We need a floor-standing six-axis robot arm for forging shops, complete with a quick tool changer and long tongs. Right now men carry hot pieces from furnace to press. The pieces weigh up to 45 kg and are 60 to 180 mm across where they're gripped. The grip point must sit at least 0.8 m beyond the tool face, to keep the arm out of the heat. Rate the arm for 165 kg at the tool face, gripper included. The wrist should reach 2.3 m or more from the swing axis. The stations lie within a 150° arc, and I want a quarter turn in two seconds with the arm stretched out. The piece also has to be tipped on its side.

It stands in scale, soot and radiant heat. Customers have 400 V three-phase, air at 6 bar, a round foundation pad 1.1 m across and a 1.6 tonne crane that has to set the whole thing down in one lift. The tool face follows ISO 9409-1 with the 125 mm circle and six M10, so other tools fit. A hot piece must never drop because air or power fails, and the arm must not sag either. Their fitters should be able to change the wrist in the cell without heat or a puller.

We'll build about 300 a year. Price it in the middle of the market: cost matters, but a stopped press costs the customer more. We're a machine works with a foundry. There's money for patterns and drilling jigs, but none for permanent metal dies, and assembly is a small crew with one hoist.

## Design

## What the tongs ask of the arm

The worst pose is everything level at full stretch. I allow 50 kg of work, gripped 1,155 mm from the wrist centre, and estimate the tool at 97 kg with its centre 0.63 m out. For tool and work alone, the bend axis then holds 50 × 9.81 × 1.155 + 97 × 9.81 × 0.63 ≈ 1,170 N m. Adding forearm and wrist, I estimate 3,570 N m at the elbow and 8,990 N m at the shoulder.

## Lengths

The shoulder lies 400 mm ahead of the swing axis and 740 mm up. The lower arm is 1,100 mm long and leans 76° forward; the forearm is 1,120 mm. Level reach is 400 + 1,100 sin 76° + 1,120 ≈ 2,590 mm.

## Where the drives go

| Choice | Taken | Rejected, and why |
|---|---|---|
| Elbow drive | motor at the elbow | Parallel link: keeps 67 kg off the arm, but its rod joints sit in the scale, and its dead centres hold the elbow under 180°; here it has 220° |
| Bend and twist motors | behind the elbow, shafts through the forearm | At the wrist: 24 kg × 9.81 × 1.12 m adds 264 N m, and 3,834 exceeds the elbow's 3,700 |
| Carrying the arm | nitrogen gas spring | Counterweight: 5,500 N m at 0.5 m takes 1,120 kg, beyond the crane. No balancer: 8,990 of 9,000 N m goes on holding |

The spring pulls a clevis on the arm's hub, 278 mm from the shoulder axis, toward the rear block. Its annulus is 761 mm², so its charge of 160 bar gives 12.2 kN, and more as the leaning arm draws the rod out and compresses the gas. The line of pull crosses the axis with the arm 10° forward, so it lifts the arm whether that leans well forward or back. By estimate it leaves the drive at most 4,550 N m. The stay closes the frame between shoulder and rear block and gives the arm a second bearing.

## Six axes against their drives

Each axis has a servo motor with brake and a cycloidal reducer whose own bearings carry the joint. "Motor gives" is rated torque × ratio × 0.8.

| Axis | Needs, N m | Reducer rated | Motor gives | Motor rpm at full speed, axis moving alone |
|---|---|---|---|---|
| Swing | 7,800 to accelerate | 3,100, peak 7,800 | 3,500 | 2,830 at 110°/s |
| Shoulder | 4,550 | 9,000 | 10,200 | 3,200 at 105°/s |
| Elbow | 3,570 | 3,700 | 4,200 | 3,390 at 110°/s |
| Roll | 1,170, tongs level and square to the forearm | 1,470 | 1,460 | 3,270 at 150°/s |
| Bend | 1,170 | 1,225 | 1,300 | 2,900 at 150°/s |
| Twist | 147, work 0.3 m off centre | 600 | 1,065 | 3,490 at 220°/s |

I estimate 3,000 kg m² about the swing axis with everything stretched. Peak torque gives 2.6 rad/s², so a quarter turn takes 1.57/1.92 + 1.92/2.6 ≈ 1.6 s. The static tilting moment on the swing reducer is 8,990 + 745 kg × 9.81 × 0.4 m ≈ 11,900 N m, of 20,000 rated; the shoulder brake's catch, with the gas spring's pull, makes that over 18,300 + (8,990 − 4,550) + 2,900 ≈ 25,600, so the bearing's momentary rating has to be checked.

## Two shafts in one forearm

A 40 mm tube drives the bend axis; a 20 mm shaft inside it drives twist. A first stage of 25 to 58 teeth keeps the 80 mm bend mitre gears at 1,250 rpm, or 5.2 m/s; at 3,000 rpm they would run at 12.6 m/s. The inner shaft has a needle bearing halfway. Over one 1.26 m span it would whirl near 1,530 rpm, just where it runs; two spans lift that to about 3,600, where shaft and tube bend together.

The tube's rear bearing sits on the hub of its input gear. With the motor plate and the twist gear off and the snap ring out, both slide off together and the wrist can leave forward.

## Tongs that stay shut

A 200 mm cylinder at 6 bar pulls with 18.1 kN on its rod side, before friction. Through crosshead and links the pads get 2.8 kN nearly shut and 5.3 kN wide open, over a gap of about 40 to 210 mm. At a friction of 0.2, 2.8 kN holds 1,120 N against the 490 N of a 50 kg piece. A pilot-operated check valve in the gripping port shuts the air in, and a pressure switch behind it stops the robot below 4.5 bar. At 4.5 bar the pads hold only 840 N, but a full-speed swing at full stretch pulls the piece outward with 50 × 1.92² × 3.745 ≈ 690 N, which with its weight makes √(690² + 490²) ≈ 846 N. The bend axis at full speed asks still more when the tongs hang down: 50 × 2.62² × 1.155 + 490 ≈ 886 N. So while a piece is held, the controller keeps its weight and acceleration together below 15 m/s², whichever axes move and driven stops included: 50 × 15 = 750 N. Cylinder friction eats into the 840 N, so the hold must be measured and the switch set higher if need be. At full stretch the swing then runs at 75°/s, or 1.31 rad/s, and ramps at 2 rad/s². That pulls the piece outward and sideways with 50 × 3.745 × √(1.31⁴ + 2²) ≈ 493 N, or 695 N with its weight, and a quarter turn takes 1.57/1.31 + 1.31/2 ≈ 1.85 s.

The brakes keep to no such limit. If power fails or the stop circuit opens, they drop at once, and the swing's stops the stretched arm at 72 × 154 / 3,000 ≈ 3.7 rad/s². From 75°/s the piece then needs about 908 N with its weight: the pads hold that at 6 bar, but not at 4.5. The shoulder's brake is harsher. When it catches the stretched arm on its way down, 18,300 − 4,550 = 13,750 N m are left to slow it. Even with the swing's 3,000 kg m² that makes 4.6 rad/s², and the piece needs 50 × (4.6 × 3.345 + 9.81) ≈ 1,260 N, more than the pads hold at 6 bar. A stop has to be worked out for every axis in which the drives first ramp the arm down, on stored energy if the mains fail, and the brakes drop last.

## Pieces and how they are made

At 300 a year patterns pay and dies are ruled out, so large hollow pieces are sand cast.

| Pieces | Material | Process and what it asks |
|---|---|---|
| Plinth | cast iron | sand cast, milled |
| Base, turret, stay, lower arm, wrist body | ductile iron | sand cast, mostly over cores; about 1.3° draft, 3 mm stock on main faces |
| Elbow housing, forearm, tilt housing, gear cover, elbow cap | aluminium A356 | sand cast; deep threads where screws carry a joint |
| Jaws | cast steel | sand cast, pivots reamed in line |
| Rear block | steel S235 | flame-cut, milled |
| Motor plate, tube cartridge, tool plates, tong body | aluminium 6061-T6 | turned or milled |
| Trunnions, liner, tong links, crosshead | steel C45 | turned or milled |
| Separate gears | 16MnCr5 | hobbed, or teeth milled on mitre gears; case-hardened |
| Bend tube, cross shafts, roll pinion shaft, tool flange | 42CrMo4 | turned or sawn, then machined |
| Twist shaft, pivot pins | hardened shaft steel | sawn from ground stock |
| Boxes, covers, valve tray | S235, aluminium 5052 | laser-cut, folded where needed |

The forearm is aluminium because the elbow has only 130 N m left. In iron, its roughly 7.3 litres of metal would add 33 kg and about 180 N m.

Motors, reducers, bearings, seals, gas spring, tool changer, cylinder and valves are bought.

## Keeping scale out and lines alive

Reducers and shafts have fluororubber lips. A V-ring closes the turret gap, with purge air behind it. The encoder and valve boards lie in sealed cases under sheet covers.

Power cables climb an 86 mm sleeve on the swing axis; those for the upper four motors then pass through the hollow lower arm, with clamped loops at shoulder and elbow. Air crosses the shoulder through its trunnion. Tool hoses run outside the forearm, since the roll reducer's 44 mm input bore already holds the 40 mm tube. Outside hoses cost travel: with those of supply and tool on, the controller allows 180° of swing and 90° each way on roll and twist.

## Building and servicing it

Turret and reducer go onto the base, then the assembly onto the plinth. Lower arm, empty gas spring, rear block and stay follow; the stay is dowelled once its bearing has centred it. Elbow, forearm and bench-built wrist come next, then gears, motor plate, wrist motors, lines and tool. The spring is charged last, and let down before a pin, stay or rear block comes off.

## Check against the brief

The changes that I call for, under the tongs and below, aren't in the model yet, nor are the controller's limits; all hold up its release.

| Target | Verdict |
|---|---|
| 165 kg at the tool face | not shown: with the load's centre 0.3 m beyond the face, the elbow holds an estimated 3,490 of 3,700 N m; further out, less |
| 45 kg pieces | not shown: 45 kg leaves the bend axis at most 115 of 1,225 N m, 50 kg only 55, and the hand's own weight takes part of that |
| 60 to 180 mm across | jaws: met, about 40 to 210 mm. At 60 mm the crosshead already partly covers the sensor that reports an empty grip; to be tested, and the sensor moved up if it trips |
| Grip 0.8 m out | met: 905 mm |
| Reach 2.3 m | met: 2,590 mm |
| 150° arc, tipping | met: 180° swing, 90° roll each way |
| Quarter turn in 2 s | about 1.6 s at full speed, 1.85 s with a piece held; to be tested |
| One lift, 1.6 t | mass met by estimate: 1,400 kg; the lift itself missed. There are no lifting eyes, so it hangs in slings. The turret must get rated eyes, and the folded pose in which the robot hangs upright has to be worked out; to be tried |
| 1.1 m pad | the 940 mm foot fits; its anchors, 104 mm from the pad's edge, have to be worked out |
| ISO tool face | six M10 on 125 mm and 80 mm recess: met. Rim missed: 200 mm, not 160; it needs a step for tools that centre on it |
| 400 V, 6 bar | met: 400 V motors, grip reckoned at 6 bar |
| No drop, no sag | missed on the move: if power fails, the brakes can jerk a piece out of the pads. At rest the check valve holds the grip, and the changer stays locked without air; shoulder brake 100 × 183 = 18,300 N m against 8,990, bend brake 20 × 116 = 2,320 against 1,170. To be tested |
| Wrist change | no press fit in its way; to be tried |
| Scale and heat | to be tested, once the heat on changer, cylinder seals and hoses is worked out |
| Small crew, one hoist | not shown: the heaviest lifts have to be planned |
| Middle price | not costed; price and likely stoppages have to be worked out |

Weak spots, all still open:
- Elbow and bend run close to their ratings, on estimated masses; forearm, wrist and tongs must be weighed, and lightened if they exceed them.
- The swing stop absorbs 1.4 kJ. Stretched out at full speed the arm carries about 5.5 kJ, so the stop covers only half speed, and that with the drive off: missed. It must take the full 5.5 kJ and the drive's push besides; buffers, slider, dog and the track in the base have to be worked out for that, and longer buffers may cost some swing. The shoulder's and elbow's pads, 69 and 38 cm³ against the swing's 225, fall short too and must grow.
- Roll and twist rely on software limits, which must be safety-rated.
- Leaning far back, the wrist motors can meet the rear box, so the controller has to bar those poses.
- The stay's bearing may see an estimated 37 kN against a static rating of 40.5; the brakes' jerk has to be reckoned in, and a stronger bearing fitted if that's too much.

design.py (build123d, millimetres) builds the pieces and their assembly, and ends with product, the parts list, where each made piece names the folder of its shop programs. Part 1 of 6:

FILE: design.py
"""Six-axis foundry handling robot of the 165 kg class, on its plinth, with valve box, tool changer and tongs."""
import math
from collections import namedtuple
from functools import cache

from build123d import *


X, Y, Z = "XYZ"
CENTRE = ((0, 0),)


def polar(radius, angle, centre=(0, 0)):
    return (centre[0] + radius * math.cos(math.radians(angle)), centre[1] + radius * math.sin(math.radians(angle)))


def ring(circle, count, centre=(0, 0), turn=0):
    """A bolt circle."""
    return tuple(polar(circle / 2, (k + 0.5) * 360 / count + turn, centre) for k in range(count))


def grid(us, vs):
    return tuple((u, v) for u in us for v in vs)


# ---------------------------------------------------------------- axes
SHOULDER_OUT, SHOULDER_UP = 400, 740
ARM_LENGTH, ELBOW_OFFSET, FOREARM_LENGTH, HAND_LENGTH = 1100, 40, 1120, 250
ARM_LEAN, FOREARM_DIP = 7, 8
SHOULDER_AT, ELBOW_AT, ROLL_AT = (-SHOULDER_OUT, SHOULDER_UP), (0, ARM_LENGTH), (0, ELBOW_OFFSET)

# ---------------------------------------------------------------- shop standards
# Cap screws are class 12.9. Every screw goes in with thread locker; plugs, nipples and air fittings go in with thread sealant.
# The flat joints of the grease rooms are closed on liquid gasket.
STOCK, DRAFT, LEAD, BRUSHED = 3, 1.3, 0.5, 0.2
RING_RAMP, RING_RAMP_ANGLE = 2.5, 30  # an O-ring rides into its bore on this cone; ISO 3601-2 has 20 degrees
SEAL_NECK, SEAL_RAMP, SHAFT_SEAL = 38, 3, (40, 62, 7)  # slots, splines and grooves lie on a neck that passes under the seals' lips
ZERO_D, SHOULDER_ZERO_D, ZERO_DEPTH = 8, 10, 10  # each joint has a reamed hole in both of its links; a gauge enters the two only at the axis's zero
DOWEL_D, DOWEL_LENGTH, DOWEL_DEPTH = 10, 30, 16
DOWEL_HOLES = (DOWEL_D, DOWEL_D + 0.1)  # in the piece that comes off: the first dowel places it, the second only clocks it
DIAMOND_HEAD = DOWEL_D - 0.02  # the two lands of the diamond pin, f7 in the tool flange's H7 hole
SHIM = 0.5  # DIN 988, picked from 0.1 to 1 to put each mitre gear's apex on its mate's axis
PORT_PITCH, PORT_DRILL, SENSOR_PITCH, PLUG_PITCH = 1.5, {12: 10.5, 16: 14.5}, 1, 1  # ISO 9974 air ports; IEC 60947-5-2 sensor; DIN 906 M8 plug
PRESS, JOURNAL, SLEEVE_PRESS = 0.03, 0.02, 0.08  # interference of hubs and pins, of small bearing rings, and of the cable sleeve
GLAND_HOLE = 20.3  # for M20 x 1.5 with a lock nut
PITCH = {3: 0.5, 4: 0.7, 6: 1, 8: 1.25, 10: 1.5, 12: 1.75, 16: 2, 20: 2.5}
TAP_DRILL = {3: 2.5, 4: 3.3, 6: 5, 8: 6.8, 10: 8.5, 12: 10.2, 16: 14, 20: 17.5}
CLEAR = {3: 3.4, 4: 4.5, 6: 6.6, 8: 9, 10: 11, 12: 13.5, 16: 17.5, 20: 22}
HEAD = {3: 5.5, 4: 7, 6: 10, 8: 13, 10: 16, 12: 18, 16: 24, 20: 30}
SOCKET = {3: 2.5, 4: 3, 6: 5, 8: 6, 10: 8, 12: 10, 16: 14, 20: 17}
KEY_PROUD, KEYWAY_DEPTH = 3, 3.3  # DIN 6885 A, on the motors' shafts
# The wrist's gears sit on straight-sided splines: ISO 14 6 x 16 x 20, and the same form with low teeth on the tube. At peak torque their flanks bear under 50 MPa
SplineSize = namedtuple("SplineSize", "teeth minor major tooth")
TWIST_SPLINE, BEND_SPLINE, SPLINE_PLAY, SPLINE_TIP_PLAY, SPLINE_CUTTER = SplineSize(6, 16, 20, 4), SplineSize(6, 34, SEAL_NECK, 8), 0.03, 0.1, 4
Bearing = namedtuple("Bearing", "bore outside width grams")
B6004, B6008, B6013, NEEDLE = Bearing(20, 42, 12, 69), Bearing(40, 68, 15, 190), Bearing(65, 100, 18, 430), Bearing(20, 28, 13, 22)
B6213, B6910 = Bearing(65, 120, 23, 1050), Bearing(50, 72, 12, 130)
# ISO 3547 bushes, steel lined with bronze and PTFE; they run dry up to 280 C
LINK_BUSH, BUSH_PLAY = (16, 18, 20), 0.05
EAR_BORE = 20  # shaft diameter
EAR_OD = 23  # housing bore
EAR_L = 16.5  # length in all, flange included
EAR_FLANGE = 30  # flange diameter
EAR_WALL = 1.5  # wall and flange thickness
EAR_CH = 0.6  # length of the 20 degree lead-in outside
Circlip = namedtuple("Circlip", "seat groove thick slot rim")
CLIP_20, CLIP_40 = Circlip(20, 19, 1.2, 1.3, 25), Circlip(40, 37.5, 1.75, 1.85, 47)  # DIN 471
CLIP_25, CLIP_32 = Circlip(25, 23.9, 1.2, 1.3, 30), Circlip(32, 30.3, 1.5, 1.6, 37.5)  # DIN 471
SNAP_38, SNAP_40 = Circlip(38, 37, 1.5, 1.6, 41.6), Circlip(40, 39, 1.5, 1.6, 43.6)  # snap rings SW 38 and SW 40
CLIP_42, CLIP_68 = Circlip(42, 44.5, 1.75, 1.85, 36), Circlip(68, 71, 2.5, 2.65, 60)  # DIN 472

# ---------------------------------------------------------------- servo motors and cycloidal reducers
Motor = namedtuple("Motor", "square flange pilot circle screw shaft reach key stack brake cap tail grams")
MAIN_MOTOR = Motor(180, 18, 114.3, 200, 12, 35, 70, 10, 145, 50, 40, 180, 23500)
SHOULDER_MOTOR = Motor(220, 18, 200, 235, 12, 42, 80, 12, 190, 45, 40, 170, 50000)
WRIST_MOTOR = Motor(130, 12, 110, 145, 8, 24, 55, 8, 140, 40, 40, 120, 12000)
MOTOR_SHOULDER, MOTOR_BALL = 6, 10
Reducer = namedtuple("Reducer", "outside pilot tail length front back case_circle case_count case_screw output spigot circle count screw hollow ratio grams")
SWING = Reducer(440, 392, 392, 101, 46, 71, 416, 16, 12, 340, 150, 290, 12, 16, 138, 35.6, 79500)
SHOULDER = Reducer(458, 406, 406, 195, 118, 158, 432, 24, 12, 356, 100, 300, 16, 16, 70, 183, 157000)
ELBOW = Reducer(295, 255, 255, 131, 57, 87, 276, 16, 10, 222, 80, 180, 12, 16, 44, 185, 44000)
ROLL = Reducer(280, 240, 240, 80, 36, 56, 262, 16, 10, 206, 100, 140, 16, 10, 71, 36.75, 27000)
BEND = Reducer(221, 186, 170, 80, 36, 54, 204, 12, 8, 156, 96, 124, 10, 10, 60, 50, 13900)
TWIST = Reducer(183, 152, 152, 70, 38, 56, 168, 12, 8, 128, 60, 98, 12, 8, 40, 41, 8900)
BEND_SCREW_FLOOR, LIGHT_THREAD = 64, {6: 17, 8: 21, 10: 28}  # screws that carry a joint go over 2 d deep into cast aluminium
SPIGOT, MOTOR_SEAT, FACE_MARGIN, HEAD_ROOM, SMALL_SPOT_FACE = 5, 8, 8, 36, 30
InputHub = namedtuple("InputHub", "outside pilot bore circle screw")
SWING_HUB, ROLL_HUB, HUB_PROUD, HUB_SCREWS = InputHub(180, 125, 106, 154, 8), InputHub(104, 60, 44, 84, 6), 6, 6

# ---------------------------------------------------------------- gears
Gear = namedtuple("Gear", "module teeth width")
SWING_PINION, SWING_GEAR = Gear(2.5, 24, 30), Gear(2.5, 104, 23)
ROLL_PINION, ROLL_GEAR = Gear(2, 18, 25), Gear(2, 64, 21)
WRIST_PINION, INPUT_GEAR = Gear(2, 25, 18), Gear(2, 58, 18)  # this first stage slows the straight mitre gears to about 5 m/s
FIRST_STAGE = INPUT_GEAR.teeth / WRIST_PINION.teeth
CROSS_GEAR, IDLER_GEAR = Gear(2, 31, 14), Gear(2, 41, 14)
Mitre = namedtuple("Mitre", "module teeth width outside nose front back hub bore spline")
BEND_MITRE, TWIST_MITRE = Mitre(4, 20, 12, 84, 31.5, 35, 57, 54, 40, BEND_SPLINE), Mitre(4, 15, 11, 62, 20.5, 26, 42, 30, 20, TWIST_SPLINE)  # the small one passes the large one's nose
MITRE_LAND = 45  # behind its spline the large one is pressed on a plain land, which centres it
BACKLASH, PRESSURE_ANGLE = 0.12, 20


def centres(a, b):
    return a.module * (a.teeth + b.teeth) / 2


# ---------------------------------------------------------------- plinth and base
PLINTH_D, PLINTH_TOP, PLINTH_WALL, PLINTH_RING, PLINTH_MOUTH = 830, 235, 12, 32, 676
FOOT_D, FOOT_THICK, SPOT_FACE, ANCHOR_CIRCLE = 940, 24, 40, 892
ANCHORS = (*ring(ANCHOR_CIRCLE, 4, turn=-15), *ring(ANCHOR_CIRCLE, 4, turn=15))  # four pairs, each with room for washer and socket
WINDOW_UP, SOCKET_PAD_OUT, SOCKET_PAD_HALF, SOCKET_PAD_WALL, SOCKET_WINDOW_HALF, PLINTH_BOLT_AT = 135, 432, 174, 22, 143, (0, 217)
SOCKET_PLATE, SOCKET_SCREWS, EARTH_AT = (330, 130, 4), grid((-155, 155), (-50, 50)), (-12, -38)
# MIL-DTL-5015 shells 32 and 20, with 24 between their coupling nuts. Each power socket has its second key at another angle, so a plug fits only its own
SocketShell = namedtuple("SocketShell", "d thread flange holes screw tail")
POWER_SHELL, SIGNAL_SHELL, SOCKET_FLANGE_THICK = SocketShell(45.2, 50.8, 57.2, 44.4, 4, 70), SocketShell(27, 31.8, 38.1, 29.4, 3, 55), 3.2
BaseSocket = namedtuple("BaseSocket", "shell at key")
BASE_SOCKETS = (BaseSocket(POWER_SHELL, (-112, 0), 80), BaseSocket(POWER_SHELL, (-32, 0), 150), BaseSocket(POWER_SHELL, (48, 0), 250), BaseSocket(SIGNAL_SHELL, (120, 0), 110))
BASE_D, BASE_FLANGE_TOP, BASE_TOP, BASE_BOLTS = 810, 263, 394, ring(730, 16)
CONE_FOOT_D, CONE_TOP_D, BASE_PORT_UP, BASE_PORT_ANGLE = 640, 486, 300, 207
BASE_STEP_D, BASE_STEP = 790, 248
PURGE_DEPTH, PURGE_AT, DRAIN_AT = 104, polar(213, BASE_PORT_ANGLE), polar(195, 100)  # air sweeps the well of the swing reducer
DECK_UNDER, DECK_TOP = 294, 329
SLEEVE_D, SLEEVE_SEAT, SLEEVE_BORE, SLEEVE_TOP = 100, 96, 86, 528
SLEEVE_SEAL, SLEEVE_SEAL_AT = (SLEEVE_D, 120, 12), 508
POWER_CABLES, TRUNK_D, ENCODER_D = (16, 18, 16, 12, 12, 12), 10, 6
SLEEVE_LEADS, SLEEVE_BUNDLE, SLEEVE_GRIP = (*ring(34, 3), *ring(34, 3, turn=60), (0, 0)), 54, 40
SWING_MIDDLE = 45  # the base faces this way, so the turret stands that far from the middle of its swing
# A dog on the turret pushes a slider along a T-slot in the base, onto a polyurethane buffer at either end, so the swing stops just past 180 degrees each way.
# Crushed to half its length, a buffer takes 1.4 kJ at 90 kN
SWING_DOG, DOG_EAR, DOG_TOP, SWING_ZERO = (-302, -250, 20), 40, 455, polar(256, 55)
TRACK_AT, TRACK_FLOOR, TRACK_LIPS, SLIDER_PLAY, SLIDER_THROW = 279, 344, 72, 0.5, 43
SLIDER, SLIDER_FOOT, SLIDER_HORN = (50, 76, BASE_TOP - TRACK_FLOOR), (66, 16), (36, 30)
SWING_BUFFER, BULGE_ROOM, BUFFER_SCREW_IN = (60, 75, BASE_TOP - TRACK_FLOOR), 9, 12

# ---------------------------------------------------------------- turret, stay and rear box
TURRET_UNDER, TURRET_TOP = DECK_TOP + SWING.back, 520
DISC_D, DISC_UNDER, DISC_TOP, NECK_D = 536, 433, 463, 456
DRUM_D, DRUM_NEAR, DRUM_FAR, DRUM_NECK_D = 472, 70, 200, 460
SHOULDER_FACE, SHOULDER_MOTOR_FACE = -90, 130
SHOULDER_SEAT = SHOULDER_FACE + SHOULDER.back
SWING_MOTOR_AT = (centres(SWING_PINION, SWING_GEAR), 0)
MOTOR_PAD_D, TURRET_TOOLING = 306, tuple(polar(250, angle) for angle in (35, 80, 100, 215, 235))
DRUM_NIPPLES, ROOF_NIPPLES = ring(276, 2, SHOULDER_AT), (polar(115, 190), polar(115, 285))  # grease in and out
BLOCK_NEAR, BLOCK_FAR, BLOCK_REAR, BLOCK_UNDER, BLOCK_TOP = -176, -136, 324, 474, 780
BLOCK_OUTLINE = ((110, BLOCK_UNDER), (232, BLOCK_UNDER), (232, 560), (BLOCK_REAR, 575), (BLOCK_REAR, BLOCK_TOP), (110, BLOCK_TOP))
BLOCK_SCREWS, STAY_BOLTS = grid((134, 171, 208), (497,)), grid((148,), (640, 752))
BLOCK_DOWELS, STAY_DOWELS = ((119, 510), (190, 484)), grid((160,), (580, 700))  # the stay's are reamed once its bearing has centred it
STAY_DOWEL, STAY_DOWEL_DEPTH = (16, 60), 26  # these two pass the balancer's pull on to the stay
STAY_FLOAT, STAY_CAP_SPIGOT, STAY_BOLT_AT = 1.5, 2.5, polar(208, 145, SHOULDER_AT)
STAY_FACE, STAY_FLOOR, STAY_BOSS_BACK, STAY_R, STAY_TIP = -212, -188, -157, 242, 185
STAY_CAP_D, STAY_CAP_THICK, STAY_CAP_BOLTS, STAY_CAP_CIRCLE = 276, 10, 8, 236
TRUNNION_PILOT, TRUNNION_FLANGE, TRUNNION_END, TRUNNION_SCREWS = 100, 15, -214, ring(126, 6)
TRUNNION_SEAL, AIR_BORE = (60, 80, 8), 14
AIR_BLOCK_THICK, AIR_BLOCK_TOP, AIR_BLOCK_TURN, AIR_BLOCK_SCREWS = 38, 60, -20, grid((-18, 18), (0,))
THRUST_BLOCK, THRUST_AT, THRUST_SCREWS, PEG_AT = (60, 150, 72), (STAY_TIP + 32, 672), grid((0,), (-50, 0)), (0, 48)
BOX_SIZE, BOX_SHEET, BOX_AT = (340, 315, 126), 4, (-100, 712)
BOX_MOUNTS = grid(((BLOCK_NEAR + BLOCK_FAR) / 2,), (610, 665, 720))
LID_LEG, LID_SCREW_IN, LID_SCREWS, LID_PLAY = 76, 68, (-105, 105), (1.2, 2)  # the play takes up paint and the scatter of the folds; the long legs spring out to their screws
LID_SOCKETS = ((-125, 62), (-125, 0), (-125, -62), (-60, -62))
BOARD, BOARD_HOLES, BOARD_STAND = (100, 70, 1.6), grid((-45, 45), (-30, 30)), 12
BATTERY_BOARD_AT, CELL_AT, CELL_PEGS = (70, 30), (17, -2), ((-23.24, 6), (23.24, -6))
BOARD_PLUGS = (*grid((-33, -11, 11, 33), (-20,)), *grid((-33, -11, 20), (20,)))
# The sheet covers keep off scale and heat; under them each board lies in a sealed case, with a gland over each plug
CASE, CASE_WALL, CASE_FLANGE, CASE_SCREWS, CASE_GROOVE = (120, 90, 50), 4, (150, 120, 6), grid((-68, 68), (-53, 53)), 2
BATTERY_GLANDS, TERMINAL_GLANDS = {12: BOARD_PLUGS[:6], 20: BOARD_PLUGS[6:]}, {12: BOARD_PLUGS[:3], 20: BOARD_PLUGS[6:], 25: BOARD_PLUGS[4:5]}

# ---------------------------------------------------------------- lower arm
HUB_R, HEAD_R, ARM_WALL = 243, 168, 12
HUB_INNER, HUB_OUTER, HUB_FLOOR = 32, -172, -120
HEAD_INNER, HEAD_OUTER, HEAD_FLOOR, ELBOW_FACE = -208, -340, -292, -262
CRANK_START, CRANK_ANGLE = 267, 11
FRONT_EDGE = ((-146, 252), (-110, 374), (-90, 540), (-92, 740), (-120, 907))
REAR_EDGE = ((150, 245), (126, 345), (104, 518), (86, 730), (102, 895))
INNER_EDGE = ((HUB_INNER, 228), (-42, 400), (-100, 560), (-160, 741), (HEAD_INNER, 915))
ARM_WINDOW, ARM_WINDOW_SHARES = (90, 130, 40), (0.26, 0.835)  # the harness enters and leaves so far along the inner face
ARM_CLIP_BOSSES = (((-22, 427), -215), ((-22, 772), -280))  # and is clamped behind each window
ARM_TOOLING = grid((-3, 22), (420, 830))  # tooling and drain holes behind the conduits
CLAMP_STATIONS, CLAMP_SIZE, CLAMP_MOUNT, CLAMP_PINCH, CLAMP_OFFSET = (70, 262, 555, 632), (84, 24, 36), (-31, 0), (31, 0), 8
Pipe = namedtuple("Pipe", "d wall across")
AIR_PIPE, SIGNAL_PIPE, PIPE_HEIGHT, PIPE_FROM, PIPE_TO = Pipe(22, 2, -11), Pipe(14, 1.5, 14), 19, 25, 648
CAP_FOOT, CAP_RIM, CAP_FLOOR, CAP_HOOD, CAP_SCREWS = 20, 54, 33, 72, (polar(58, 20), polar(58, 200))
GUARD_PINS, GUARD_SPACER, GUARD_THICK = (polar(152, 57), polar(152, -11)), 31, 4
# A cast dog on the arm meets a pad that leans on a cast abutment; the pad's screw carries none of the blow
Stop = namedtuple("Stop", "radius wide long high dog half")
SHOULDER_STOP, ELBOW_STOP, BUFFER_FOOT, OVERRUN = Stop(269, 46, 44, 34, -6, 6.5), Stop(169, 36, 36, 29, 78, 8), 6, 1
SHOULDER_RANGE, ELBOW_RANGE, BEND_RANGE = (-60 - ARM_LEAN, 76 - ARM_LEAN), (-155, 65), 120
SHOULDER_ENDS = [(SHOULDER_STOP.dog + ARM_LEAN + end + way * (SHOULDER_STOP.half + OVERRUN), way) for end, way in zip(SHOULDER_RANGE, (-1, 1))]
ELBOW_ENDS = [(ELBOW_STOP.dog + ARM_LEAN - FOREARM_DIP - end + way * (ELBOW_STOP.half + OVERRUN), way) for end, way in zip(ELBOW_RANGE, (1, -1))]
SHOULDER_ZERO = polar(SHOULDER_STOP.radius, SHOULDER_STOP.dog)

# ---------------------------------------------------------------- balancer
# A nitrogen gas spring lies behind the stay, between rear block and swing motor. It pulls a clevis on the lower arm's hub toward a pin in the rear block,
# and so carries the arm whichever way it leans; the stay is the strut between the two
BALANCER_PLANE, ANCHOR_PIN_AT, CLEVIS_RADIUS, CLEVIS_ANGLE = -112, (283, 692), 278, -14
CLEVIS_AT = polar(CLEVIS_RADIUS, CLEVIS_ANGLE)
BALANCER_D, BALANCER_BORE, BALANCER_ROD, RESERVOIR_AT, FILLING_VALVE = 42, 35, 16, (0, 44), (14, 12)
BALANCER_CLOSED, BALANCER_STROKE = 402, 275  # stroke is left over when the arm has crushed a stop pad to half its length
BALANCER_FLOOR, BALANCER_CAP, BALANCER_PISTON, BALANCER_GLAND = 30, 16, 22, 40
EYE_BORE, EYE_RING, EYE_WIDE, EYE_D, EYE_THICK = 25, 30, 20, 56, 18  # each eye holds a spherical plain bearing GE 25, ISO 12240-1
EYE_PIN, EYE_PLAY, EYE_PIN_END = EYE_BORE - 0.02, 0.2, 4.5  # g6
ANCHOR_SHANK, ANCHOR_COLLAR, CLEVIS_PIN_HEAD = CLIP_32.seat, (40, 8), (32, 4)
CLEVIS_R, CLEVIS_WIDE, CLEVIS_SLOT, CLEVIS_BOSS, CLEVIS_STOCK = 24, 56, 24, (36, 60), 2
HOSE_D, HOSE_EYE, BLOCK_CLIP_AT = 12, (17, 8.5), (126, -148)  # a clamp keeps the air hose beside the balancer

# ---------------------------------------------------------------- elbow housing and forearm
BARREL_FRONT, BARREL_REAR, BARREL_FRONT_D, BARREL_REAR_D = -280, 210, 322, 340
ELBOW_DRUM_D, ELBOW_DRUM_FAR, ELBOW_SEAT = 366, 125, ELBOW_FACE + ELBOW.back
ELBOW_MOTOR_FACE, MOTOR_BAY, ROLL_FACE, ROLL_SEAT = 104, 188, -284, 42
FRONT_WALL, REAR_WALL, SIDE_WALL, GEAR_ROOM_D = (-161, -132), (114, 134), (-113, -101), 280
INPUT_SEAL, ELBOW_STOP_FACE = (55, 72, 8), ELBOW_SEAT + 1
BEARING_FLOAT = 1  # the warm aluminium forearm grows 0.4 more than the steel tube in it
TAIL_SEAT_FLOOR = REAR_WALL[1] - B6910.width - BEARING_FLOAT
SEAL_BOSS_D, SEAL_BOSS_HIGH, ROLL_SEAL_GAP, TAIL_SEAL_GAP = 80, 8, 3, 1  # a boss on the dry side of each wall's bearing holds a lip seal
PAD_TOP, PAD_SIZE, TRAY_POSTS = 212, (-135, 145, -72, 72), grid((-110, 120), (-48, 48))
ROLL_MOTOR_AT = polar(centres(ROLL_PINION, ROLL_GEAR), 90)
BEND_MOTOR_AT, TWIST_MOTOR_AT = (polar(centres(WRIST_PINION, INPUT_GEAR), angle) for angle in (217, 323))
PLATE_THICK, PLATE_SCREWS, PLATE_DOWELS = 20, tuple(polar(155, a) for a in (10, 50, 130, 170, 245, 295)), (polar(155, 30), polar(155, 270))
WRIST_MOTOR_FACE = BARREL_REAR + PLATE_THICK
BEND_GEAR_AT, TWIST_GEAR_AT, PINION_LENGTH, PINION_HUB = 166, 190, 74, 16
ROLL_GEAR_AT = ROLL_FACE + ROLL.length + HUB_PROUD
ROLL_SHAFT_AT, ROLL_BEARING_AT = ROLL_GEAR_AT - 2, 47
ROLL_SHAFT_LENGTH, ROLL_NECK, ROLL_TIP_D = WRIST_MOTOR_FACE - MOTOR_SHOULDER - 1 - ROLL_SHAFT_AT, 62, 39.6  # the bearing passes over the shortened teeth
ROLL_BEARING_FACE = ROLL_SHAFT_AT + ROLL_BEARING_AT
TUBE_D, TUBE_WALL, BELL_D, BELL_LENGTH, ROOT_WALL = 256, 10, 310, 125, 25
WRIST_FACE, WRIST_PILOT, WRIST_SCREWS, WRIST_FLANGE = 240, 190, ring(232, 12), 15
TUBE_LENGTH = FOREARM_LENGTH - WRIST_FACE + ROLL_FACE
VENT_AT, RIM_NOTCHES, RIM_NOTCH = 55, ring(BELL_D + 6, 16), (12, 12)

# ---------------------------------------------------------------- wrist
NOSE_HALF, NOSE_D, NOSE_TIP, NOSE_BORE = 56, 114, -72, 90
CARTRIDGE_PILOT, CARTRIDGE_FRONT, CARTRIDGE_FLANGE, CARTRIDGE_BORE, CARTRIDGE_SCREWS = 96, 51, 12, 60, ring(114, 4)
CARRIER_PILOT, CARRIER_FLANGE, CARRIER_SCREWS = 68, 10, ring(82, 4)
CHEEK_R, CHEEK_INNER, CHEEK_OUTER = 112, 59, 92
TWIST_FACE = -230
HAND_UNDER = TWIST_FACE + TWIST.back
CHEEK = ((0, 0, CHEEK_R), (-80, HAND_UNDER + 18, 20), (80, HAND_UNDER + 18, 20))
CROSS_AT = (0, -124)
IDLER_ANGLE = 270 - math.degrees(math.acos(-CROSS_AT[1] / 2 / centres(CROSS_GEAR, IDLER_GEAR)))
IDLER_AT = polar(centres(CROSS_GEAR, IDLER_GEAR), IDLER_ANGLE)
# The cheek's bearing is pressed against the lip of a steel liner, so its fit holds when the aluminium grows; two jack threads draw the liner out
LINER_D, LINER_FLANGE_D, LINER_FLANGE, LINER_LIP, LINER_CIRCLE, LINER_SCREW_ANGLES = 110, 140, 3, 93, 126, range(60, 360, 60)
LINER_SCREWS, LINER_JACKS = tuple(polar(LINER_CIRCLE / 2, angle) for angle in LINER_SCREW_ANGLES), ring(LINER_CIRCLE, 2)
LINER_NOTCH, LINER_NOTCH_AT = 28, (centres(CROSS_GEAR, IDLER_GEAR), 0)  # round the idler's pin
CHEEK_SEAL = (95, LINER_D, 6)  # it runs on the trunnion's flange, and keeps grease in and scale off the cheek's bearing
CROSS_BEARINGS, CROSS_GEAR_AT, CROSS_SHOULDER, IDLER_SEAT = (42, 74), 96, 36, (16, 15)
IDLER_SCREW, IDLER_FLOOR = 8, CHEEK_OUTER - IDLER_SEAT[1] - 1  # a screw through the idler's pin draws its collar onto the cheek
COVER_HIGH, COVER_SCREWS = 45, (*(polar(100, a) for a in (-10, 55, 125, 190)), *grid((-78, 78), (-150,)))
COVER_CLIP_AT = polar(100, 90)
COVER_PORT_FACE, COVER_PORT_AT = -108, (20, 45)
CHEEK_FACET = ((-98, -CHEEK_OUTER, -109), (-45, -CHEEK_OUTER, HAND_UNDER), (-102, -55, HAND_UNDER))
HAND_HALF, HAND_PORT_AT, HAND_ZERO = 104, (0, -143), (0, -160)  # grease in and out for the twist reducer
BEND_COVER_FLANGE, BEND_COVER_HIGH, HOLDER_AT = 14, 41, (32, 14)
HOLDER_SCREWS = ring(68, 2, HOLDER_AT)
SEAL_RING_D, SEAL_RING_THICK, FLANGE_D = 240, 10, 200
FLANGE_THICK = HAND_LENGTH + TWIST_FACE
ISO_SCREWS, ISO_DOWEL, ISO_RECESS = ring(125, 6), (polar(62.5, 0),), 80  # ISO 9409-1-125-6-M10

# ---------------------------------------------------------------- valve box
POST_HIGH, TRAY_THICK, TRAY = 38, 6, (-425, 210, -152, 242)
TRAY_TOP = PAD_TOP + POST_HIGH + TRAY_THICK
COVER_SHEET, COVER_STAND = 2, 135
TERMINAL_COVER, TERMINAL_COVER_AT, TERMINAL_POSTS = (352, 364), (32, 58), grid((-150, 150), (-155, 155))
VALVE_HOOD, VALVE_HOOD_AT, HOOD_POSTS = (270, 250), (-285, 115), grid((-115, 60), (-105, 100))
MANIFOLD, MANIFOLD_AT, MANIFOLD_SCREWS = (70, 114, 125), (-185, -93), grid((18,), (-20, 40))
LINE_PORTS = (*grid((-37,), (26, 53, 80, 107)), (3, 107), (41, 107))
MANIFOLD_INLETS = tuple((x, z) for x, (_, z) in zip((-14, -14, -14, 23, 5, -13), LINE_PORTS))
SUPPLY_PORT, GALLERY_AT = (-43, 80), (18, 10)
SUPPLY_OUTLETS = grid(GALLERY_AT[:1], (36, 58, SUPPLY_PORT[1]))  # one for each valve
BULKHEAD, BULKHEAD_AT, BULKHEAD_SHEET, BULKHEAD_SCREWS = (50, 114, 125), (-392, -93), 4, grid((6,), (0, 40))
VALVES, VALVE_SCREWS, TERMINAL_BOARD_AT = grid((-320,), (55, 115, 175)), grid((-30, 30), (0,)), (-20, 120)

# ---------------------------------------------------------------- tool changer and tongs, from the wrist centre
ADAPTER_SIDE, ADAPTER_UNDER = 232, -290
CHANGER_D, CHANGER_SPLIT, CHANGER_UNDER, CHANGER_SCREWS, SPACER_SCREWS = 220, -360, -436, ring(184, 4), ring(150, 6)
SPACER_NECK_D, SPACER_D, SPACER_SHOULDER, SPACER_UNDER = 216, 312, -486, -572
CYLINDER_D, CYLINDER_TOP, CYLINDER_UNDER, CYLINDER_SCREWS, PISTON_D, ROD_D = 252, -520, -628, ring(228, 4), 200, 40
TONG_PLATE_SIDE, TONG_PLATE_UNDER, TONG_TOP, TONG_UNDER = 270, -695, -710, -820
TONG_HALF, TONG_BORE, TONG_SCREWS = 103, 100, grid((-60, 60), (-50, 50))
TONG_PORTS = ((-26, -800), (0, -792), (26, -800))  # the crosshead reaches the sensor in the middle only when the jaws shut on nothing
PIVOT_AT, PIVOT_D, EAR_PLAY = (-118, -755), EAR_BORE, 0.2
EAR_INNER = TONG_HALF + EAR_PLAY + EAR_WALL
# Each jaw swings in two bushes on a pin that passes right through the body; a set screw from below bears on a flat in the pin's middle
PIVOT_HALF, PIVOT_FLAT, PIVOT_FLAT_WIDE, SET_SCREW_LENGTH, SET_SCREW_WAY = 120, 9, 10, 16, 32
JAW_INNER, JAW_OUTER, JAW_HALF, JAW_WALL, JAW_TOP, JAW_TIP, WEB_TOP = -76, -152, 120, 10, -721, -1205, -865
LUG_AT, LINK_LENGTH, LINK_ANGLE, LINK_THICK, LINK_PLAY, PIN_D, FORK_WIDE = (-56, -915), 70, 59, 20, 0.2, 16, 60
CROSSHEAD_PIN = polar(LINK_LENGTH, LINK_ANGLE, LUG_AT)
CROSSHEAD_HIGH, CROSSHEAD_SLOT, GRIP_RANGE = 50, 20, (-20, 15)
JAW_PAD, PAD_AT, PAD_SCREWS, JAW_RIB, JAW_RIM, JAW_EAR = (64, 90, 15), -1155, grid((0,), (-22, 22)), 4, 11, 19.5
RIM_HOLE_AT = (-100, -985)


# ================================================================ features
def point(axis, at, level):
    """The point at that level along the axis; at holds the other two coordinates in their order."""
    u, v = at
    return Vector(*{X: (level, u, v), Y: (u, level, v), Z: (u, v, level)}[axis])


def place(axis, level, way=1, at=(0, 0)):
    return Plane(point(axis, at, level), x_dir=point(axis, (1, 0), 0), z_dir=point(axis, (0, 0), way)).location


def up(level):
    return Pos(0, 0, level)


def places(axis, level, way, spots):
    return [place(axis, level, way, at) for at in spots]


def around(centre, spots):
    return tuple((centre[0] + u, centre[1] + v) for u, v in spots)


def taper(length, angle=DRAFT):
    return abs(length) * math.tan(math.radians(angle))


def boss(axis, d, a, b, spots=CENTRE, mode=Mode.ADD):
    with Locations(*places(axis, (a + b) / 2, 1, spots)):
        Cylinder(d / 2, abs(b - a), rotation=(0, 0, 100), mode=mode)


def bore(axis, d, a, b, spots=CENTRE):
    boss(axis, d, a, b, spots, Mode.SUBTRACT)


def block(x, y, z, mode=Mode.ADD):
    with Locations(tuple((a + b) / 2 for a, b in (x, y, z))):
        Box(*(abs(b - a) for a, b in (x, y, z)), mode=mode)


def revolved(axis, profile, spots=CENTRE, mode=Mode.ADD):
    """A round body from (diameter, level) pairs."""
    with BuildSketch(Plane.XZ) as section:
        with BuildLine():
            Polyline((0, profile[0][1]), *((d / 2, level) for d, level in profile), (0, profile[-1][1]), close=True)
        make_face()
    body = revolve(section.sketch, Axis.Z, mode=Mode.PRIVATE)
    with Locations(*places(axis, 0, 1, spots)):
        add(body, rotation=(0, 0, 100), mode=mode)


def cone(axis, d, a, b, spots=CENTRE, mode=Mode.ADD, draft=DRAFT):
    """A cast boss or pocket, d across at a, drafted toward b."""
    revolved(axis, [(d, a), (d - 2 * taper(b - a, draft), b)], spots, mode)


def seat(axis, d, mouth, floor, spots=CENTRE):
    """A fitting bore with its lead-in."""
    revolved(axis, [(d + 2 * LEAD, mouth), (d, mouth + math.copysign(LEAD, floor - mouth)), (d, floor)], spots, Mode.SUBTRACT)


def ring_seat(axis, d, mouth, floor, spots=CENTRE):
    """A reducer's pilot bore, whose mouth is wider than the O-ring."""
    revolved(axis, [(d + 2 * taper(RING_RAMP, RING_RAMP_ANGLE), mouth), (d, mouth + math.copysign(RING_RAMP, floor - mouth)), (d, floor)], spots, Mode.SUBTRACT)


def zero_hole(axis, mouth, way, at, d=ZERO_D):
    bore(axis, d, mouth - 3 * way, mouth + way * ZERO_DEPTH, [at])


def tapped(axis, m, mouth, way, spots=CENTRE, depth=None):
    """Blind threads, two diameters deep unless stated, drilled three pitches further."""
    end = mouth + way * (depth or 2 * m)
    revolved(axis, [(m, mouth - way), (m, end), (TAP_DRILL[m], end), (TAP_DRILL[m], end + way * 3 * PITCH[m])], spots, Mode.SUBTRACT)


def sunk(axis, m, mouth, floor, end, spots):
    """Counterbored holes for cap screws."""
    revolved(axis, [(HEAD[m] + 2, mouth), (HEAD[m] + 2, floor), (CLEAR[m], floor), (CLEAR[m], end)], spots, Mode.SUBTRACT)


def ports(d, depth, *sites):
    """Holes square to a sloping cast face."""
    with Locations(*(site * Pos(0, 0, 1 - depth / 2) for site in sites)):
        Cylinder(d / 2, depth + 2, mode=Mode.SUBTRACT)


def tapped_ports(m, depth, *sites):
    ports(m, depth, *sites)
    ports(TAP_DRILL[m], depth + 3 * PITCH[m], *sites)


def turned(start, *steps, mode=Mode.ADD):
    """Steps (diameter, up to z) along z, every outer corner chamfered."""
    out, profile = (1 if mode == Mode.ADD else -1), []
    for k, (d, end) in enumerate(steps):
        before, after = (not 0 <= j < len(steps) or out * (d - steps[j][0]) > 3 * LEAD for j in (k - 1, k + 1))
        profile += [(d - 2 * out * LEAD, start), (d, start + LEAD)] if before else [(d, start)]
        profile += [(d, end - LEAD), (d - 2 * out * LEAD, end)] if after else [(d, end)]
        start = end
    revolved(Z, profile, mode=mode)


def bored(start, *steps):
    turned(start, *steps, mode=Mode.SUBTRACT)


def necked(start, neck, end):
    """A 40 mm journal that runs down a ramp to its neck."""
    d = B6008.bore + JOURNAL
    revolved(Z, [(d - 2 * LEAD, start), (d, start + LEAD), (d, neck - SEAL_RAMP), (SEAL_NECK, neck), (SEAL_NECK, end - LEAD), (SEAL_NECK - 2 * LEAD, end)])


def annulus(inside, outside, a, b, mode=Mode.ADD):
    with BuildSketch(Plane.XY.offset(a)) as section:
        Circle(outside / 2)
        Circle(inside / 2, mode=Mode.SUBTRACT)
    extrude(section.sketch, b - a, mode=mode)


def grooved(d, floor, a, b):
    """A groove round the outside, with both rims chamfered."""
    with BuildSketch(Plane.XZ) as section:
        Polygon((floor / 2, a), (d / 2 - LEAD, a), (d / 2 + LEAD, a - 2 * LEAD), (d / 2 + LEAD, b + 2 * LEAD), (d / 2 - LEAD, b), (floor / 2, b), align=None)
    revolve(section.sketch, Axis.Z, mode=Mode.SUBTRACT)


def clip_groove(clip, level, way):
    annulus(clip.groove, clip.seat + 2, level, level + way * clip.slot, Mode.SUBTRACT)


def keyway(motor, a, b):
    block((0, motor.shaft / 2 + KEYWAY_DEPTH), (-motor.key / 2, motor.key / 2), (a, b), Mode.SUBTRACT)


def spline_gap(spline, a, b):
    """Level and outline of the floor of a shaft's gap on +x, which has its full width from a to b."""
    floor, half = polar(spline.minor / 2, 180 / spline.teeth - math.degrees(math.asin((spline.tooth - SPLINE_PLAY) / spline.minor)))
    r = SPLINE_CUTTER / 2
    return floor, oblong(-half, half, min(a, b) - r, max(a, b) + r, r)


def splined(spline, a, b):
    floor, outline = spline_gap(spline, a, b)
    with BuildPart(mode=Mode.PRIVATE) as gap:
        prism(X, outline, floor, spline.major / 2 + 1.5, draft=-180 / spline.teeth)
    with PolarLocations(0, spline.teeth):
        add(gap.part, mode=Mode.SUBTRACT)


def spline_ways(spline, a, b):
    """The ways of a shaft's teeth in a hub."""
    with BuildSketch(Plane.XY.offset(a)) as ways:
        with PolarLocations(spline.minor / 2, spline.teeth, 180 / spline.teeth):
            Rectangle(spline.major - spline.minor + 1, spline.tooth)
        Circle((spline.major + SPLINE_TIP_PLAY) / 2, mode=Mode.INTERSECT)
    extrude(ways.sketch, b - a, mode=Mode.SUBTRACT)


def belt(axis, corners, level, grow=0):
    """The outline round circles (u, v, radius), given anticlockwise."""
    pairs = list(zip(corners, (*corners[1:], corners[0])))
    normals = [math.degrees(math.atan2(b[1] - a[1], b[0] - a[0]) - math.acos((a[2] - b[2]) / math.dist(a[:2], b[:2]))) for a, b in pairs]
    edges = []
    for (a, b), came, goes in zip(pairs, (normals[-1], *normals), normals):
        rim = [point(axis, polar(c[2] + grow, angle, c), level) for c, angle in ((a, came), (a, came + (goes - came) % 360 / 2), (a, goes), (b, goes))]
        edges += [Edge.make_three_point_arc(*rim[:3]), Edge.make_line(*rim[2:])]
    return Wire(edges)


def oblong(u0, u1, v0, v1, r):
    return ((u0 + r, v0 + r, r), (u1 - r, v0 + r, r), (u1 - r, v1 - r, r), (u0 + r, v1 - r, r))


def centred(length, width, r):
    return oblong(-length / 2, length / 2, -width / 2, width / 2, r)


def prism(axis, corners, a, b, mode=Mode.ADD, draft=0, grow=0):
    """An outline with round corners, extruded from a to b."""
    face = Face(belt(axis, corners, a, grow))
    if draft:
        loft([face, Face(belt(axis, corners, b, grow - taper(b - a, draft)))], ruled=True, mode=mode)
    else:
        extrude(face, b - a, dir=point(axis, (0, 0), 1), mode=mode)


def slab(axis, outline, a, b, mode=Mode.ADD, radii=()):
    """A polygon, extruded from a to b; radii round its corners in their order."""
    face = Face(Wire.make_polygon([point(axis, at, a) for at in outline]))
    for at, radius in zip(outline, radii):
        if radius:
            face = face.fillet_2d(radius, [face.vertices().sort_by_distance(point(axis, at, a))[0]])
    extrude(face, b - a, dir=point(axis, (0, 0), 1), mode=mode)


def flats(across, a, b, sides=6, mode=Mode.ADD):
    slab(Z, ring(across / math.cos(math.pi / sides), sides), a, b, mode)


def folded_flange(x, ends, high, sheet, edge):
    """A bend that begins on the line x, and the wall above it."""
    with BuildPart() as flange:
        with BuildSketch(Plane.XZ.offset(-ends[1])):
            with BuildLine():
                CenterArc((x, 2 * sheet), 2 * sheet, -90, 90)
                Polyline((x + 2 * sheet, 2 * sheet), (x + 2 * sheet, high), (x + sheet, high), (x + sheet, 2 * sheet))
                CenterArc((x, 2 * sheet), sheet, -90, 90)
                Line((x, sheet), (x, 0))
            make_face()
        extrude(amount=ends[1] - ends[0])
        if edge:
            chamfer(flange.edges() - flange.edges().group_by(Axis.X)[0], edge)
    return flange.part


def folded(size, sheet, sides, edge=0):
    """A sheet on z = 0 with flanges folded up on the sides named by their angle, on a radius of one thickness; its outline is broken by edge."""
    length, width, high = size
    reach = {side: (width if side % 180 else length) / 2 - 2 * sheet * (side in sides) for side in (0, 90, 180, 270)}
    block((-reach[180], reach[0]), (-reach[270], reach[90]), (0, sheet))
    for side in (side for side in reach if edge and side not in sides):
        chamfer(edges().group_by(Axis((0, 0, 0), (*polar(1, side), 0)))[-1].filter_by(Plane.XY), edge)
    for side in sides:
        add(folded_flange(reach[side], (-reach[(side - 90) % 360], reach[(side + 90) % 360]), high, sheet, edge), rotation=(0, 0, side))


def flank(module, teeth, radius):
    """Half the angle of an involute tooth at that radius."""
    base = module * teeth / 2 * math.cos(math.radians(PRESSURE_ANGLE))
    involute = [math.tan(a) - a for a in (math.radians(PRESSURE_ANGLE), math.acos(min(base / radius, 1)))]
    return math.degrees((math.pi * module / 2 - BACKLASH) / (module * teeth) + involute[0] - involute[1])


def tooth_radii(module, teeth, addendum=1):
    """Root, foot of the involute, its middle, and tip."""
    pitch = module * teeth / 2
    root, tip = pitch - 1.25 * module, pitch + addendum * module
    foot = max(pitch * math.cos(math.radians(PRESSURE_ANGLE)), root + 0.3 * module)
    return root, foot, (foot + tip) / 2, tip


def spur(gear, level):
    """Involute teeth from that level up, one tooth on +x."""
    edges, step = [], 360 / gear.teeth
    for k in range(gear.teeth):
        rise, fall, following = ([polar(r, j * step + side * flank(gear.module, gear.teeth, r)) for r in tooth_radii(gear.module, gear.teeth)] for j, side in ((k, -1), (k, 1), (k + 1, -1)))
        edges += [Edge.make_line(*rise[:2]), Edge.make_three_point_arc(*rise[1:]), Edge.make_line(rise[3], fall[3]),
                  Edge.make_three_point_arc(*fall[:0:-1]), Edge.make_line(fall[1], fall[0]), Edge.make_line(fall[0], following[0])]
    extrude(Pos(0, 0, level) * Face(Wire(edges)), gear.width, dir=(0, 0, 1))


def on_back_cone(gear, height, across=0):
    """A point of a mitre gear's heel, that high over the pitch cone; the apex is the origin."""
    pitch = gear.module * gear.teeth / 2
    return Vector(pitch + height / math.sqrt(2), across, pitch - height / math.sqrt(2))


def toe_share(gear):
    return 1 - gear.width / on_back_cone(gear, 0).length


def mitre_flank(gear, side=1):
    """One flank of the tooth gap at the heel, from root to tip, after the equivalent spur gear."""
    teeth = gear.teeth * math.sqrt(2)
    flat = [polar(r, side * (180 / teeth - flank(gear.module, teeth, r))) for r in tooth_radii(gear.module, teeth, 1.15)]
    return [on_back_cone(gear, u - gear.module * teeth / 2, v) for u, v in flat]


def dog(stop, centre=(0, 0), r=4):
    """The outline of a stop's dog, with radial flanks."""
    inner, outer = stop.radius - stop.wide / 2 + r, stop.radius + stop.wide / 2 - r
    return [(*polar(at, stop.dog + way * (stop.half - math.degrees(r / at)), centre), r) for at, way in ((inner, -1), (outer, -1), (outer, 1), (inner, 1))]


def abutment(stop, angle, way, centre=(0, 0), r=4):
    """The outline of the lug behind a pad, whose face the dog strikes at that angle."""
    inner, outer, pad = stop.radius - stop.wide / 2 + r, stop.radius + stop.wide / 2 - r, math.degrees(stop.long / stop.radius)
    face = [polar(stop.long + r, angle + 90 * way, polar(at, angle, centre)) for at in (inner, outer)]
    back = [polar(at + 3, angle + way * share * pad, centre) for at, share in ((outer, 1.65), (inner, 2.9))]
    return [(*at, r) for at in face + back][::way]


def ear(stop, angle, way, centre=(0, 0), r=6):
    """The outline of the shelf that carries pad and abutment, rooted in its drum."""
    root = stop.radius - stop.wide
    front = [polar(at, angle, centre) for at in (root, stop.radius + stop.wide / 2 - 3)]
    return [(*at[:2], r) for at in front + abutment(stop, angle, way, centre)[::way][1:] + [polar(root, angle + 3.6 * way * math.degrees(stop.long / stop.radius), centre)]][::way]


def buffer_spots(stop, ends, centre=(0, 0)):
    return [polar(stop.long / 2 - 0.2, angle + 90 * way, polar(stop.radius, angle, centre)) for angle, way in ends]


def blend(part, radius, chosen):
    """Rounds the edges whose middle the test accepts."""
    fillet([edge for edge in part.edges() if chosen(edge @ 0.5)], radius)

def break_edges(part, *levels, size=LEAD, axis=Z):
    """Chamfers the outlines of the flat faces at those levels."""
    faces = [face for face in part.faces().filter_by(getattr(Axis, axis)) if round(getattr(face.center(), axis), 2) in levels]
    chamfer([edge for face in faces for edge in face.outer_wire().edges()], size)


# ================================================================ plinth and base
SOCKET_PAD = Pos(SOCKET_PAD_OUT, 0, 0) * Rot(0, -DRAFT, 0) * place(X, 0, 1, (0, WINDOW_UP - 10))
CONE_SLOPE = math.degrees(math.atan2((CONE_FOOT_D - CONE_TOP_D) / 2, BASE_TOP - BASE_FLANGE_TOP - 2))
BASE_PORT = Rot(0, 0, BASE_PORT_ANGLE) * Pos(CONE_TOP_D / 2 + taper(BASE_TOP - BASE_PORT_UP, CONE_SLOPE), 0, BASE_PORT_UP) * Rot(0, 90 - CONE_SLOPE, 0)


@cache
def plinth_skin():
    with BuildPart() as skin:
        revolved(Z, [(FOOT_D + 2, -STOCK), (FOOT_D, FOOT_THICK), (PLINTH_D + 10, FOOT_THICK), (PLINTH_D, PLINTH_TOP + STOCK)])
        blend(skin, 3, lambda p: abs(p.Z - FOOT_THICK) < 0.1)
        prism(Z, oblong(340, SOCKET_PAD_OUT, -SOCKET_PAD_HALF, SOCKET_PAD_HALF, 12), 0, PLINTH_TOP - PLINTH_RING, draft=DRAFT)  # pad for the sockets
    return skin.part


@cache
def plinth_room():
    inside, under = PLINTH_D - 2 * PLINTH_WALL, PLINTH_TOP - PLINTH_RING
    with BuildPart() as room:
        revolved(Z, [(inside + 12, -40), (inside, under), (PLINTH_MOUTH, under), (PLINTH_MOUTH, PLINTH_TOP + 40)])
        blend(room, 6, lambda p: abs(p.Z - under) < 0.1)
        half = SOCKET_PAD_HALF - PLINTH_WALL
        prism(Z, oblong(300, SOCKET_PAD_OUT - SOCKET_PAD_WALL, -half, half, 10), FOOT_THICK, under - PLINTH_WALL, draft=DRAFT)  # the sockets' pad is hollow, for an even wall
        prism(Y, oblong(-75, 75, WINDOW_UP - 42, WINDOW_UP + 42, 36), -FOOT_D / 2, FOOT_D / 2)
        prism(X, oblong(-SOCKET_WINDOW_HALF, SOCKET_WINDOW_HALF, WINDOW_UP - 55, WINDOW_UP + 35, 15), 0, FOOT_D / 2)
    return room.part


def make_plinth():
    with BuildPart() as plinth:
        add(plinth_skin())
        add(plinth_room(), mode=Mode.SUBTRACT)
        boss(Z, 2 * FOOT_D, 0, PLINTH_TOP, mode=Mode.INTERSECT)
        break_edges(plinth, 0)
        chamfer(plinth.edges().group_by(Axis.Z)[-1], LEAD)
        seat(Z, CLEAR[20], FOOT_THICK, 0, ANCHORS)  # for eight M20 floor anchors
        seat(Z, 20, PLINTH_TOP - PLINTH_RING, PLINTH_TOP, BASE_BOLTS)
        tapped_ports(6, 14, *(SOCKET_PAD * Pos(*at) for at in SOCKET_SCREWS))
        tapped(Y, 12, -PLINTH_D / 2 - 1, 1, [PLINTH_BOLT_AT])
    return plinth.part


def flange_holes(shell):
    return grid(*2 * [(-shell.holes / 2, shell.holes / 2)])


def socket_mounts(shell):
    return [spot for socket in BASE_SOCKETS if socket.shell is shell for spot in around(socket.at, flange_holes(shell))]


def make_socket_plate():
    length, width, thick = SOCKET_PLATE
    with BuildPart() as plate:
        prism(Z, centred(length, width, 8), 0, thick)
        break_edges(plate, 0, thick, size=BRUSHED)
        bore(Z, CLEAR[6], 0, thick, (*SOCKET_SCREWS, EARTH_AT))
        for shell, at, _ in BASE_SOCKETS:
            bore(Z, shell.d + 0.8, 0, thick, [at])
            bore(Z, shell.screw, 0, thick, around(at, flange_holes(shell)))
    return plate.part


BASE_GUTTER = ((510, 332), (484, 332))
PURGE_RIB = ((194, PLINTH_TOP + 2), (310, PLINTH_TOP + 2), (258, 335), (234, 335), (234, 300), (194, 300))
TRACK_END, WELL_HALF = SLIDER[1] / 2 + SLIDER_THROW + SWING_BUFFER[1], SWING_BUFFER[0] / 2 + BULGE_ROOM
TRACK_NECK, TRACK_FOOT = SLIDER[0] + SLIDER_PLAY, (SLIDER_FOOT[0] + 2, SLIDER_FOOT[1] + SLIDER_PLAY)
TRACK_PAD = (226, TRACK_AT + WELL_HALF + 11, -TRACK_END - 18, TRACK_END + 18)  # it leaves room for a socket on the four bolts beside it
TRACK_CORES, TRACK_CORE_TOP = [oblong(247, 316, *sorted((way * 12, way * TRACK_END)), 14) for way in (-1, 1)], TRACK_FLOOR - 26  # the boss is hollow
BUFFER_WELLS = [oblong(TRACK_AT - WELL_HALF, TRACK_AT + WELL_HALF, *sorted((way * TRACK_LIPS, way * TRACK_END)), 10.5) for way in (-1, 1)]  # the slider goes in through one
WELL_MIDDLE = (TRACK_LIPS + TRACK_END) / 2
TRACK_SLOT = oblong(TRACK_AT - TRACK_NECK / 2, TRACK_AT + TRACK_NECK / 2, -WELL_MIDDLE, WELL_MIDDLE, 10.5)


@cache
def base_skin():
    under, flange, top = PLINTH_TOP - STOCK, BASE_FLANGE_TOP + 2, BASE_TOP + 2
    with BuildPart() as rib:
        slab(Y, PURGE_RIB, -15, 15)
    with BuildPart() as bosses:
        prism(Z, oblong(*TRACK_PAD, 16), BASE_STEP, top, draft=DRAFT, grow=taper(top - flange))
        cone(Z, 26, BASE_FLANGE_TOP, top, [SWING_ZERO])
        revolved(Z, [(CONE_FOOT_D - 10, BASE_STEP), (CONE_TOP_D - 16, top)], mode=Mode.SUBTRACT)
    with BuildPart() as skin:
        revolved(Z, [(BASE_D + 1, under), (BASE_D, BASE_STEP), (BASE_STEP_D + 1, BASE_STEP), (BASE_STEP_D, flange), (CONE_FOOT_D, flange), (CONE_TOP_D - 2 * taper(2, CONE_SLOPE), top)])
        revolved(Z, [(CONE_FOOT_D - 24, under), *BASE_GUTTER, (BASE_GUTTER[1][0] - 10, DECK_UNDER - 2), (SLEEVE_SEAT - 8, DECK_UNDER - 2), (SLEEVE_SEAT - 12, DECK_TOP + 2),
                     (SWING.outside + 8, DECK_TOP + 2), (SWING.outside + 14, top)], mode=Mode.SUBTRACT)
        blend(skin, 8, lambda p: math.hypot(p.X, p.Y) > 100 and any(abs(p.Z - z) < 0.1 for z in (flange, DECK_UNDER - 2, DECK_TOP + 2)))
        add(rib.part, rotation=(0, 0, BASE_PORT_ANGLE))
        add(bosses.part)
        for core in TRACK_CORES:
            prism(Z, core, under, TRACK_CORE_TOP, Mode.SUBTRACT, DRAFT)
    return skin.part


def make_base():
    with BuildPart() as base:
        add(base_skin())
        bore(Z, 2 * BASE_D, 0, PLINTH_TOP)
        chamfer(base.edges().group_by(Axis.Z)[0], LEAD)
        bore(Z, SPOT_FACE, BASE_FLANGE_TOP, BASE_FLANGE_TOP + 5, BASE_BOLTS)
        bore(Z, CLEAR[20], PLINTH_TOP, BASE_FLANGE_TOP, BASE_BOLTS)
        bore(Z, SWING.pilot + FACE_MARGIN, DECK_TOP, DECK_TOP + 5)
        bore(Z, SMALL_SPOT_FACE, DECK_UNDER - 5, DECK_UNDER, ring(SWING.circle, SWING.count))
        bore(Z, CLEAR[SWING.screw], DECK_UNDER, DECK_TOP, ring(SWING.circle, SWING.count))
        seat(Z, SWING.spigot, DECK_TOP, DECK_TOP - SPIGOT - 1)
        seat(Z, SLEEVE_SEAT, DECK_TOP - SPIGOT - 1, DECK_UNDER - 5)
        bore(Z, 2 * BASE_D, BASE_TOP, BASE_TOP + 5)
        ports(16, 18, BASE_PORT)
        ports(PORT_DRILL[16], PURGE_DEPTH, BASE_PORT)
        bore(Z, CLEAR[8], (BASE_PORT * up(-PURGE_DEPTH)).position.Z + 7, DECK_TOP + 5, [PURGE_AT])
        bore(Z, CLEAR[6], DECK_UNDER - 5, DECK_TOP, [DRAIN_AT])
        for outline in (TRACK_SLOT, *BUFFER_WELLS):
            prism(Z, outline, TRACK_FLOOR, BASE_TOP, Mode.SUBTRACT)
        chamfer(base.edges().group_by(Axis.Z)[-1], LEAD)
        block((TRACK_AT - TRACK_FOOT[0] / 2, TRACK_AT + TRACK_FOOT[0] / 2), (-WELL_MIDDLE, WELL_MIDDLE), (TRACK_FLOOR, TRACK_FLOOR + TRACK_FOOT[1]), Mode.SUBTRACT)
        tapped(Z, 8, TRACK_FLOOR, -1, grid((TRACK_AT,), (BUFFER_SCREW_IN - TRACK_END, TRACK_END - BUFFER_SCREW_IN)))
        zero_hole(Z, BASE_TOP, -1, SWING_ZERO)
    return base.part


SLIDER_OUTLINE, SLIDER_SOLE = centred(*SLIDER[:2], 5), centred(SLIDER_FOOT[0], SLIDER[1], 5)


def make_stop_slider():
    with BuildPart() as slider:
        prism(Z, SLIDER_SOLE, 0, SLIDER_FOOT[1])
        prism(Z, SLIDER_OUTLINE, 0, SLIDER[2])
        boss(Z, SLIDER_HORN[0], SLIDER[2], SLIDER[2] + SLIDER_HORN[1])
    return slider.part


def make_cable_sleeve():
    with BuildPart() as sleeve:
        turned(0, (SLEEVE_SEAT + SLEEVE_PRESS, DECK_TOP - SPIGOT - 1 - DECK_UNDER), (SLEEVE_D, SLEEVE_TOP - DECK_UNDER))
        bore(Z, SLEEVE_BORE, 0, SLEEVE_TOP)
    return sleeve.part


# ================================================================ turret
PEDESTAL = ((*SHOULDER_AT, DRUM_D / 2), (-140, 468, 26), (60, 468, 26))
TOE_WEB, TOE_WEB_THICK = ((-335, 474, 21), (-255, 450, 23), (-190, 450, 23)), 30  # it leads the pedestal's toe into the rim of the disc
SWING_MOTOR_PAD, BLOCK_PAD = oblong(66, 280, -94, 94, 12), oblong(96, 260, BLOCK_UNDER - 2, TURRET_TOP + 20, 11)
DRUM_CLIP = Pos(point(Y, SHOULDER_AT, DRUM_NEAR)) * Rot(0, 28, 0) * up(DRUM_D / 2) * Rot(-DRAFT, 0, 180) * Pos(0, -100)
ROOF = up(TURRET_TOP - 1 + taper(DISC_D / 2 + 2)) * Rot(DRAFT, 0, 0)
ROOF_PORTS = [ROOF * Pos(*at) for at in ROOF_NIPPLES]
SHOULDER_EARS, SHELF_THICK = [ear(SHOULDER_STOP, *end, SHOULDER_AT) for end in SHOULDER_ENDS], 45


def centre_gear(gear, hub):
    with BuildPart() as wheel:
        spur(gear, 0)
        bored(0, (hub.pilot, gear.width))
        bore(Z, CLEAR[hub.screw], 0, gear.width, ring(hub.circle, HUB_SCREWS))
    return wheel.part


def make_swing_gear():
    return centre_gear(SWING_GEAR, SWING_HUB)


SWING_GEAR_AT = DECK_TOP + SWING.length + HUB_PROUD
SWING_PINION_LENGTH = TURRET_TOP - MOTOR_SHOULDER - SWING_GEAR_AT + 2
SWING_PINION_RECESS = 15


def make_swing_pinion():
    with BuildPart() as pinion:
        spur(SWING_PINION, 0)
        boss(Z, 52, SWING_PINION.width, SWING_PINION_LENGTH)
        bored(0, (44, SWING_PINION_RECESS), (MAIN_MOTOR.shaft, SWING_PINION_LENGTH))
        keyway(MAIN_MOTOR, 0, SWING_PINION_LENGTH)
    return pinion.part
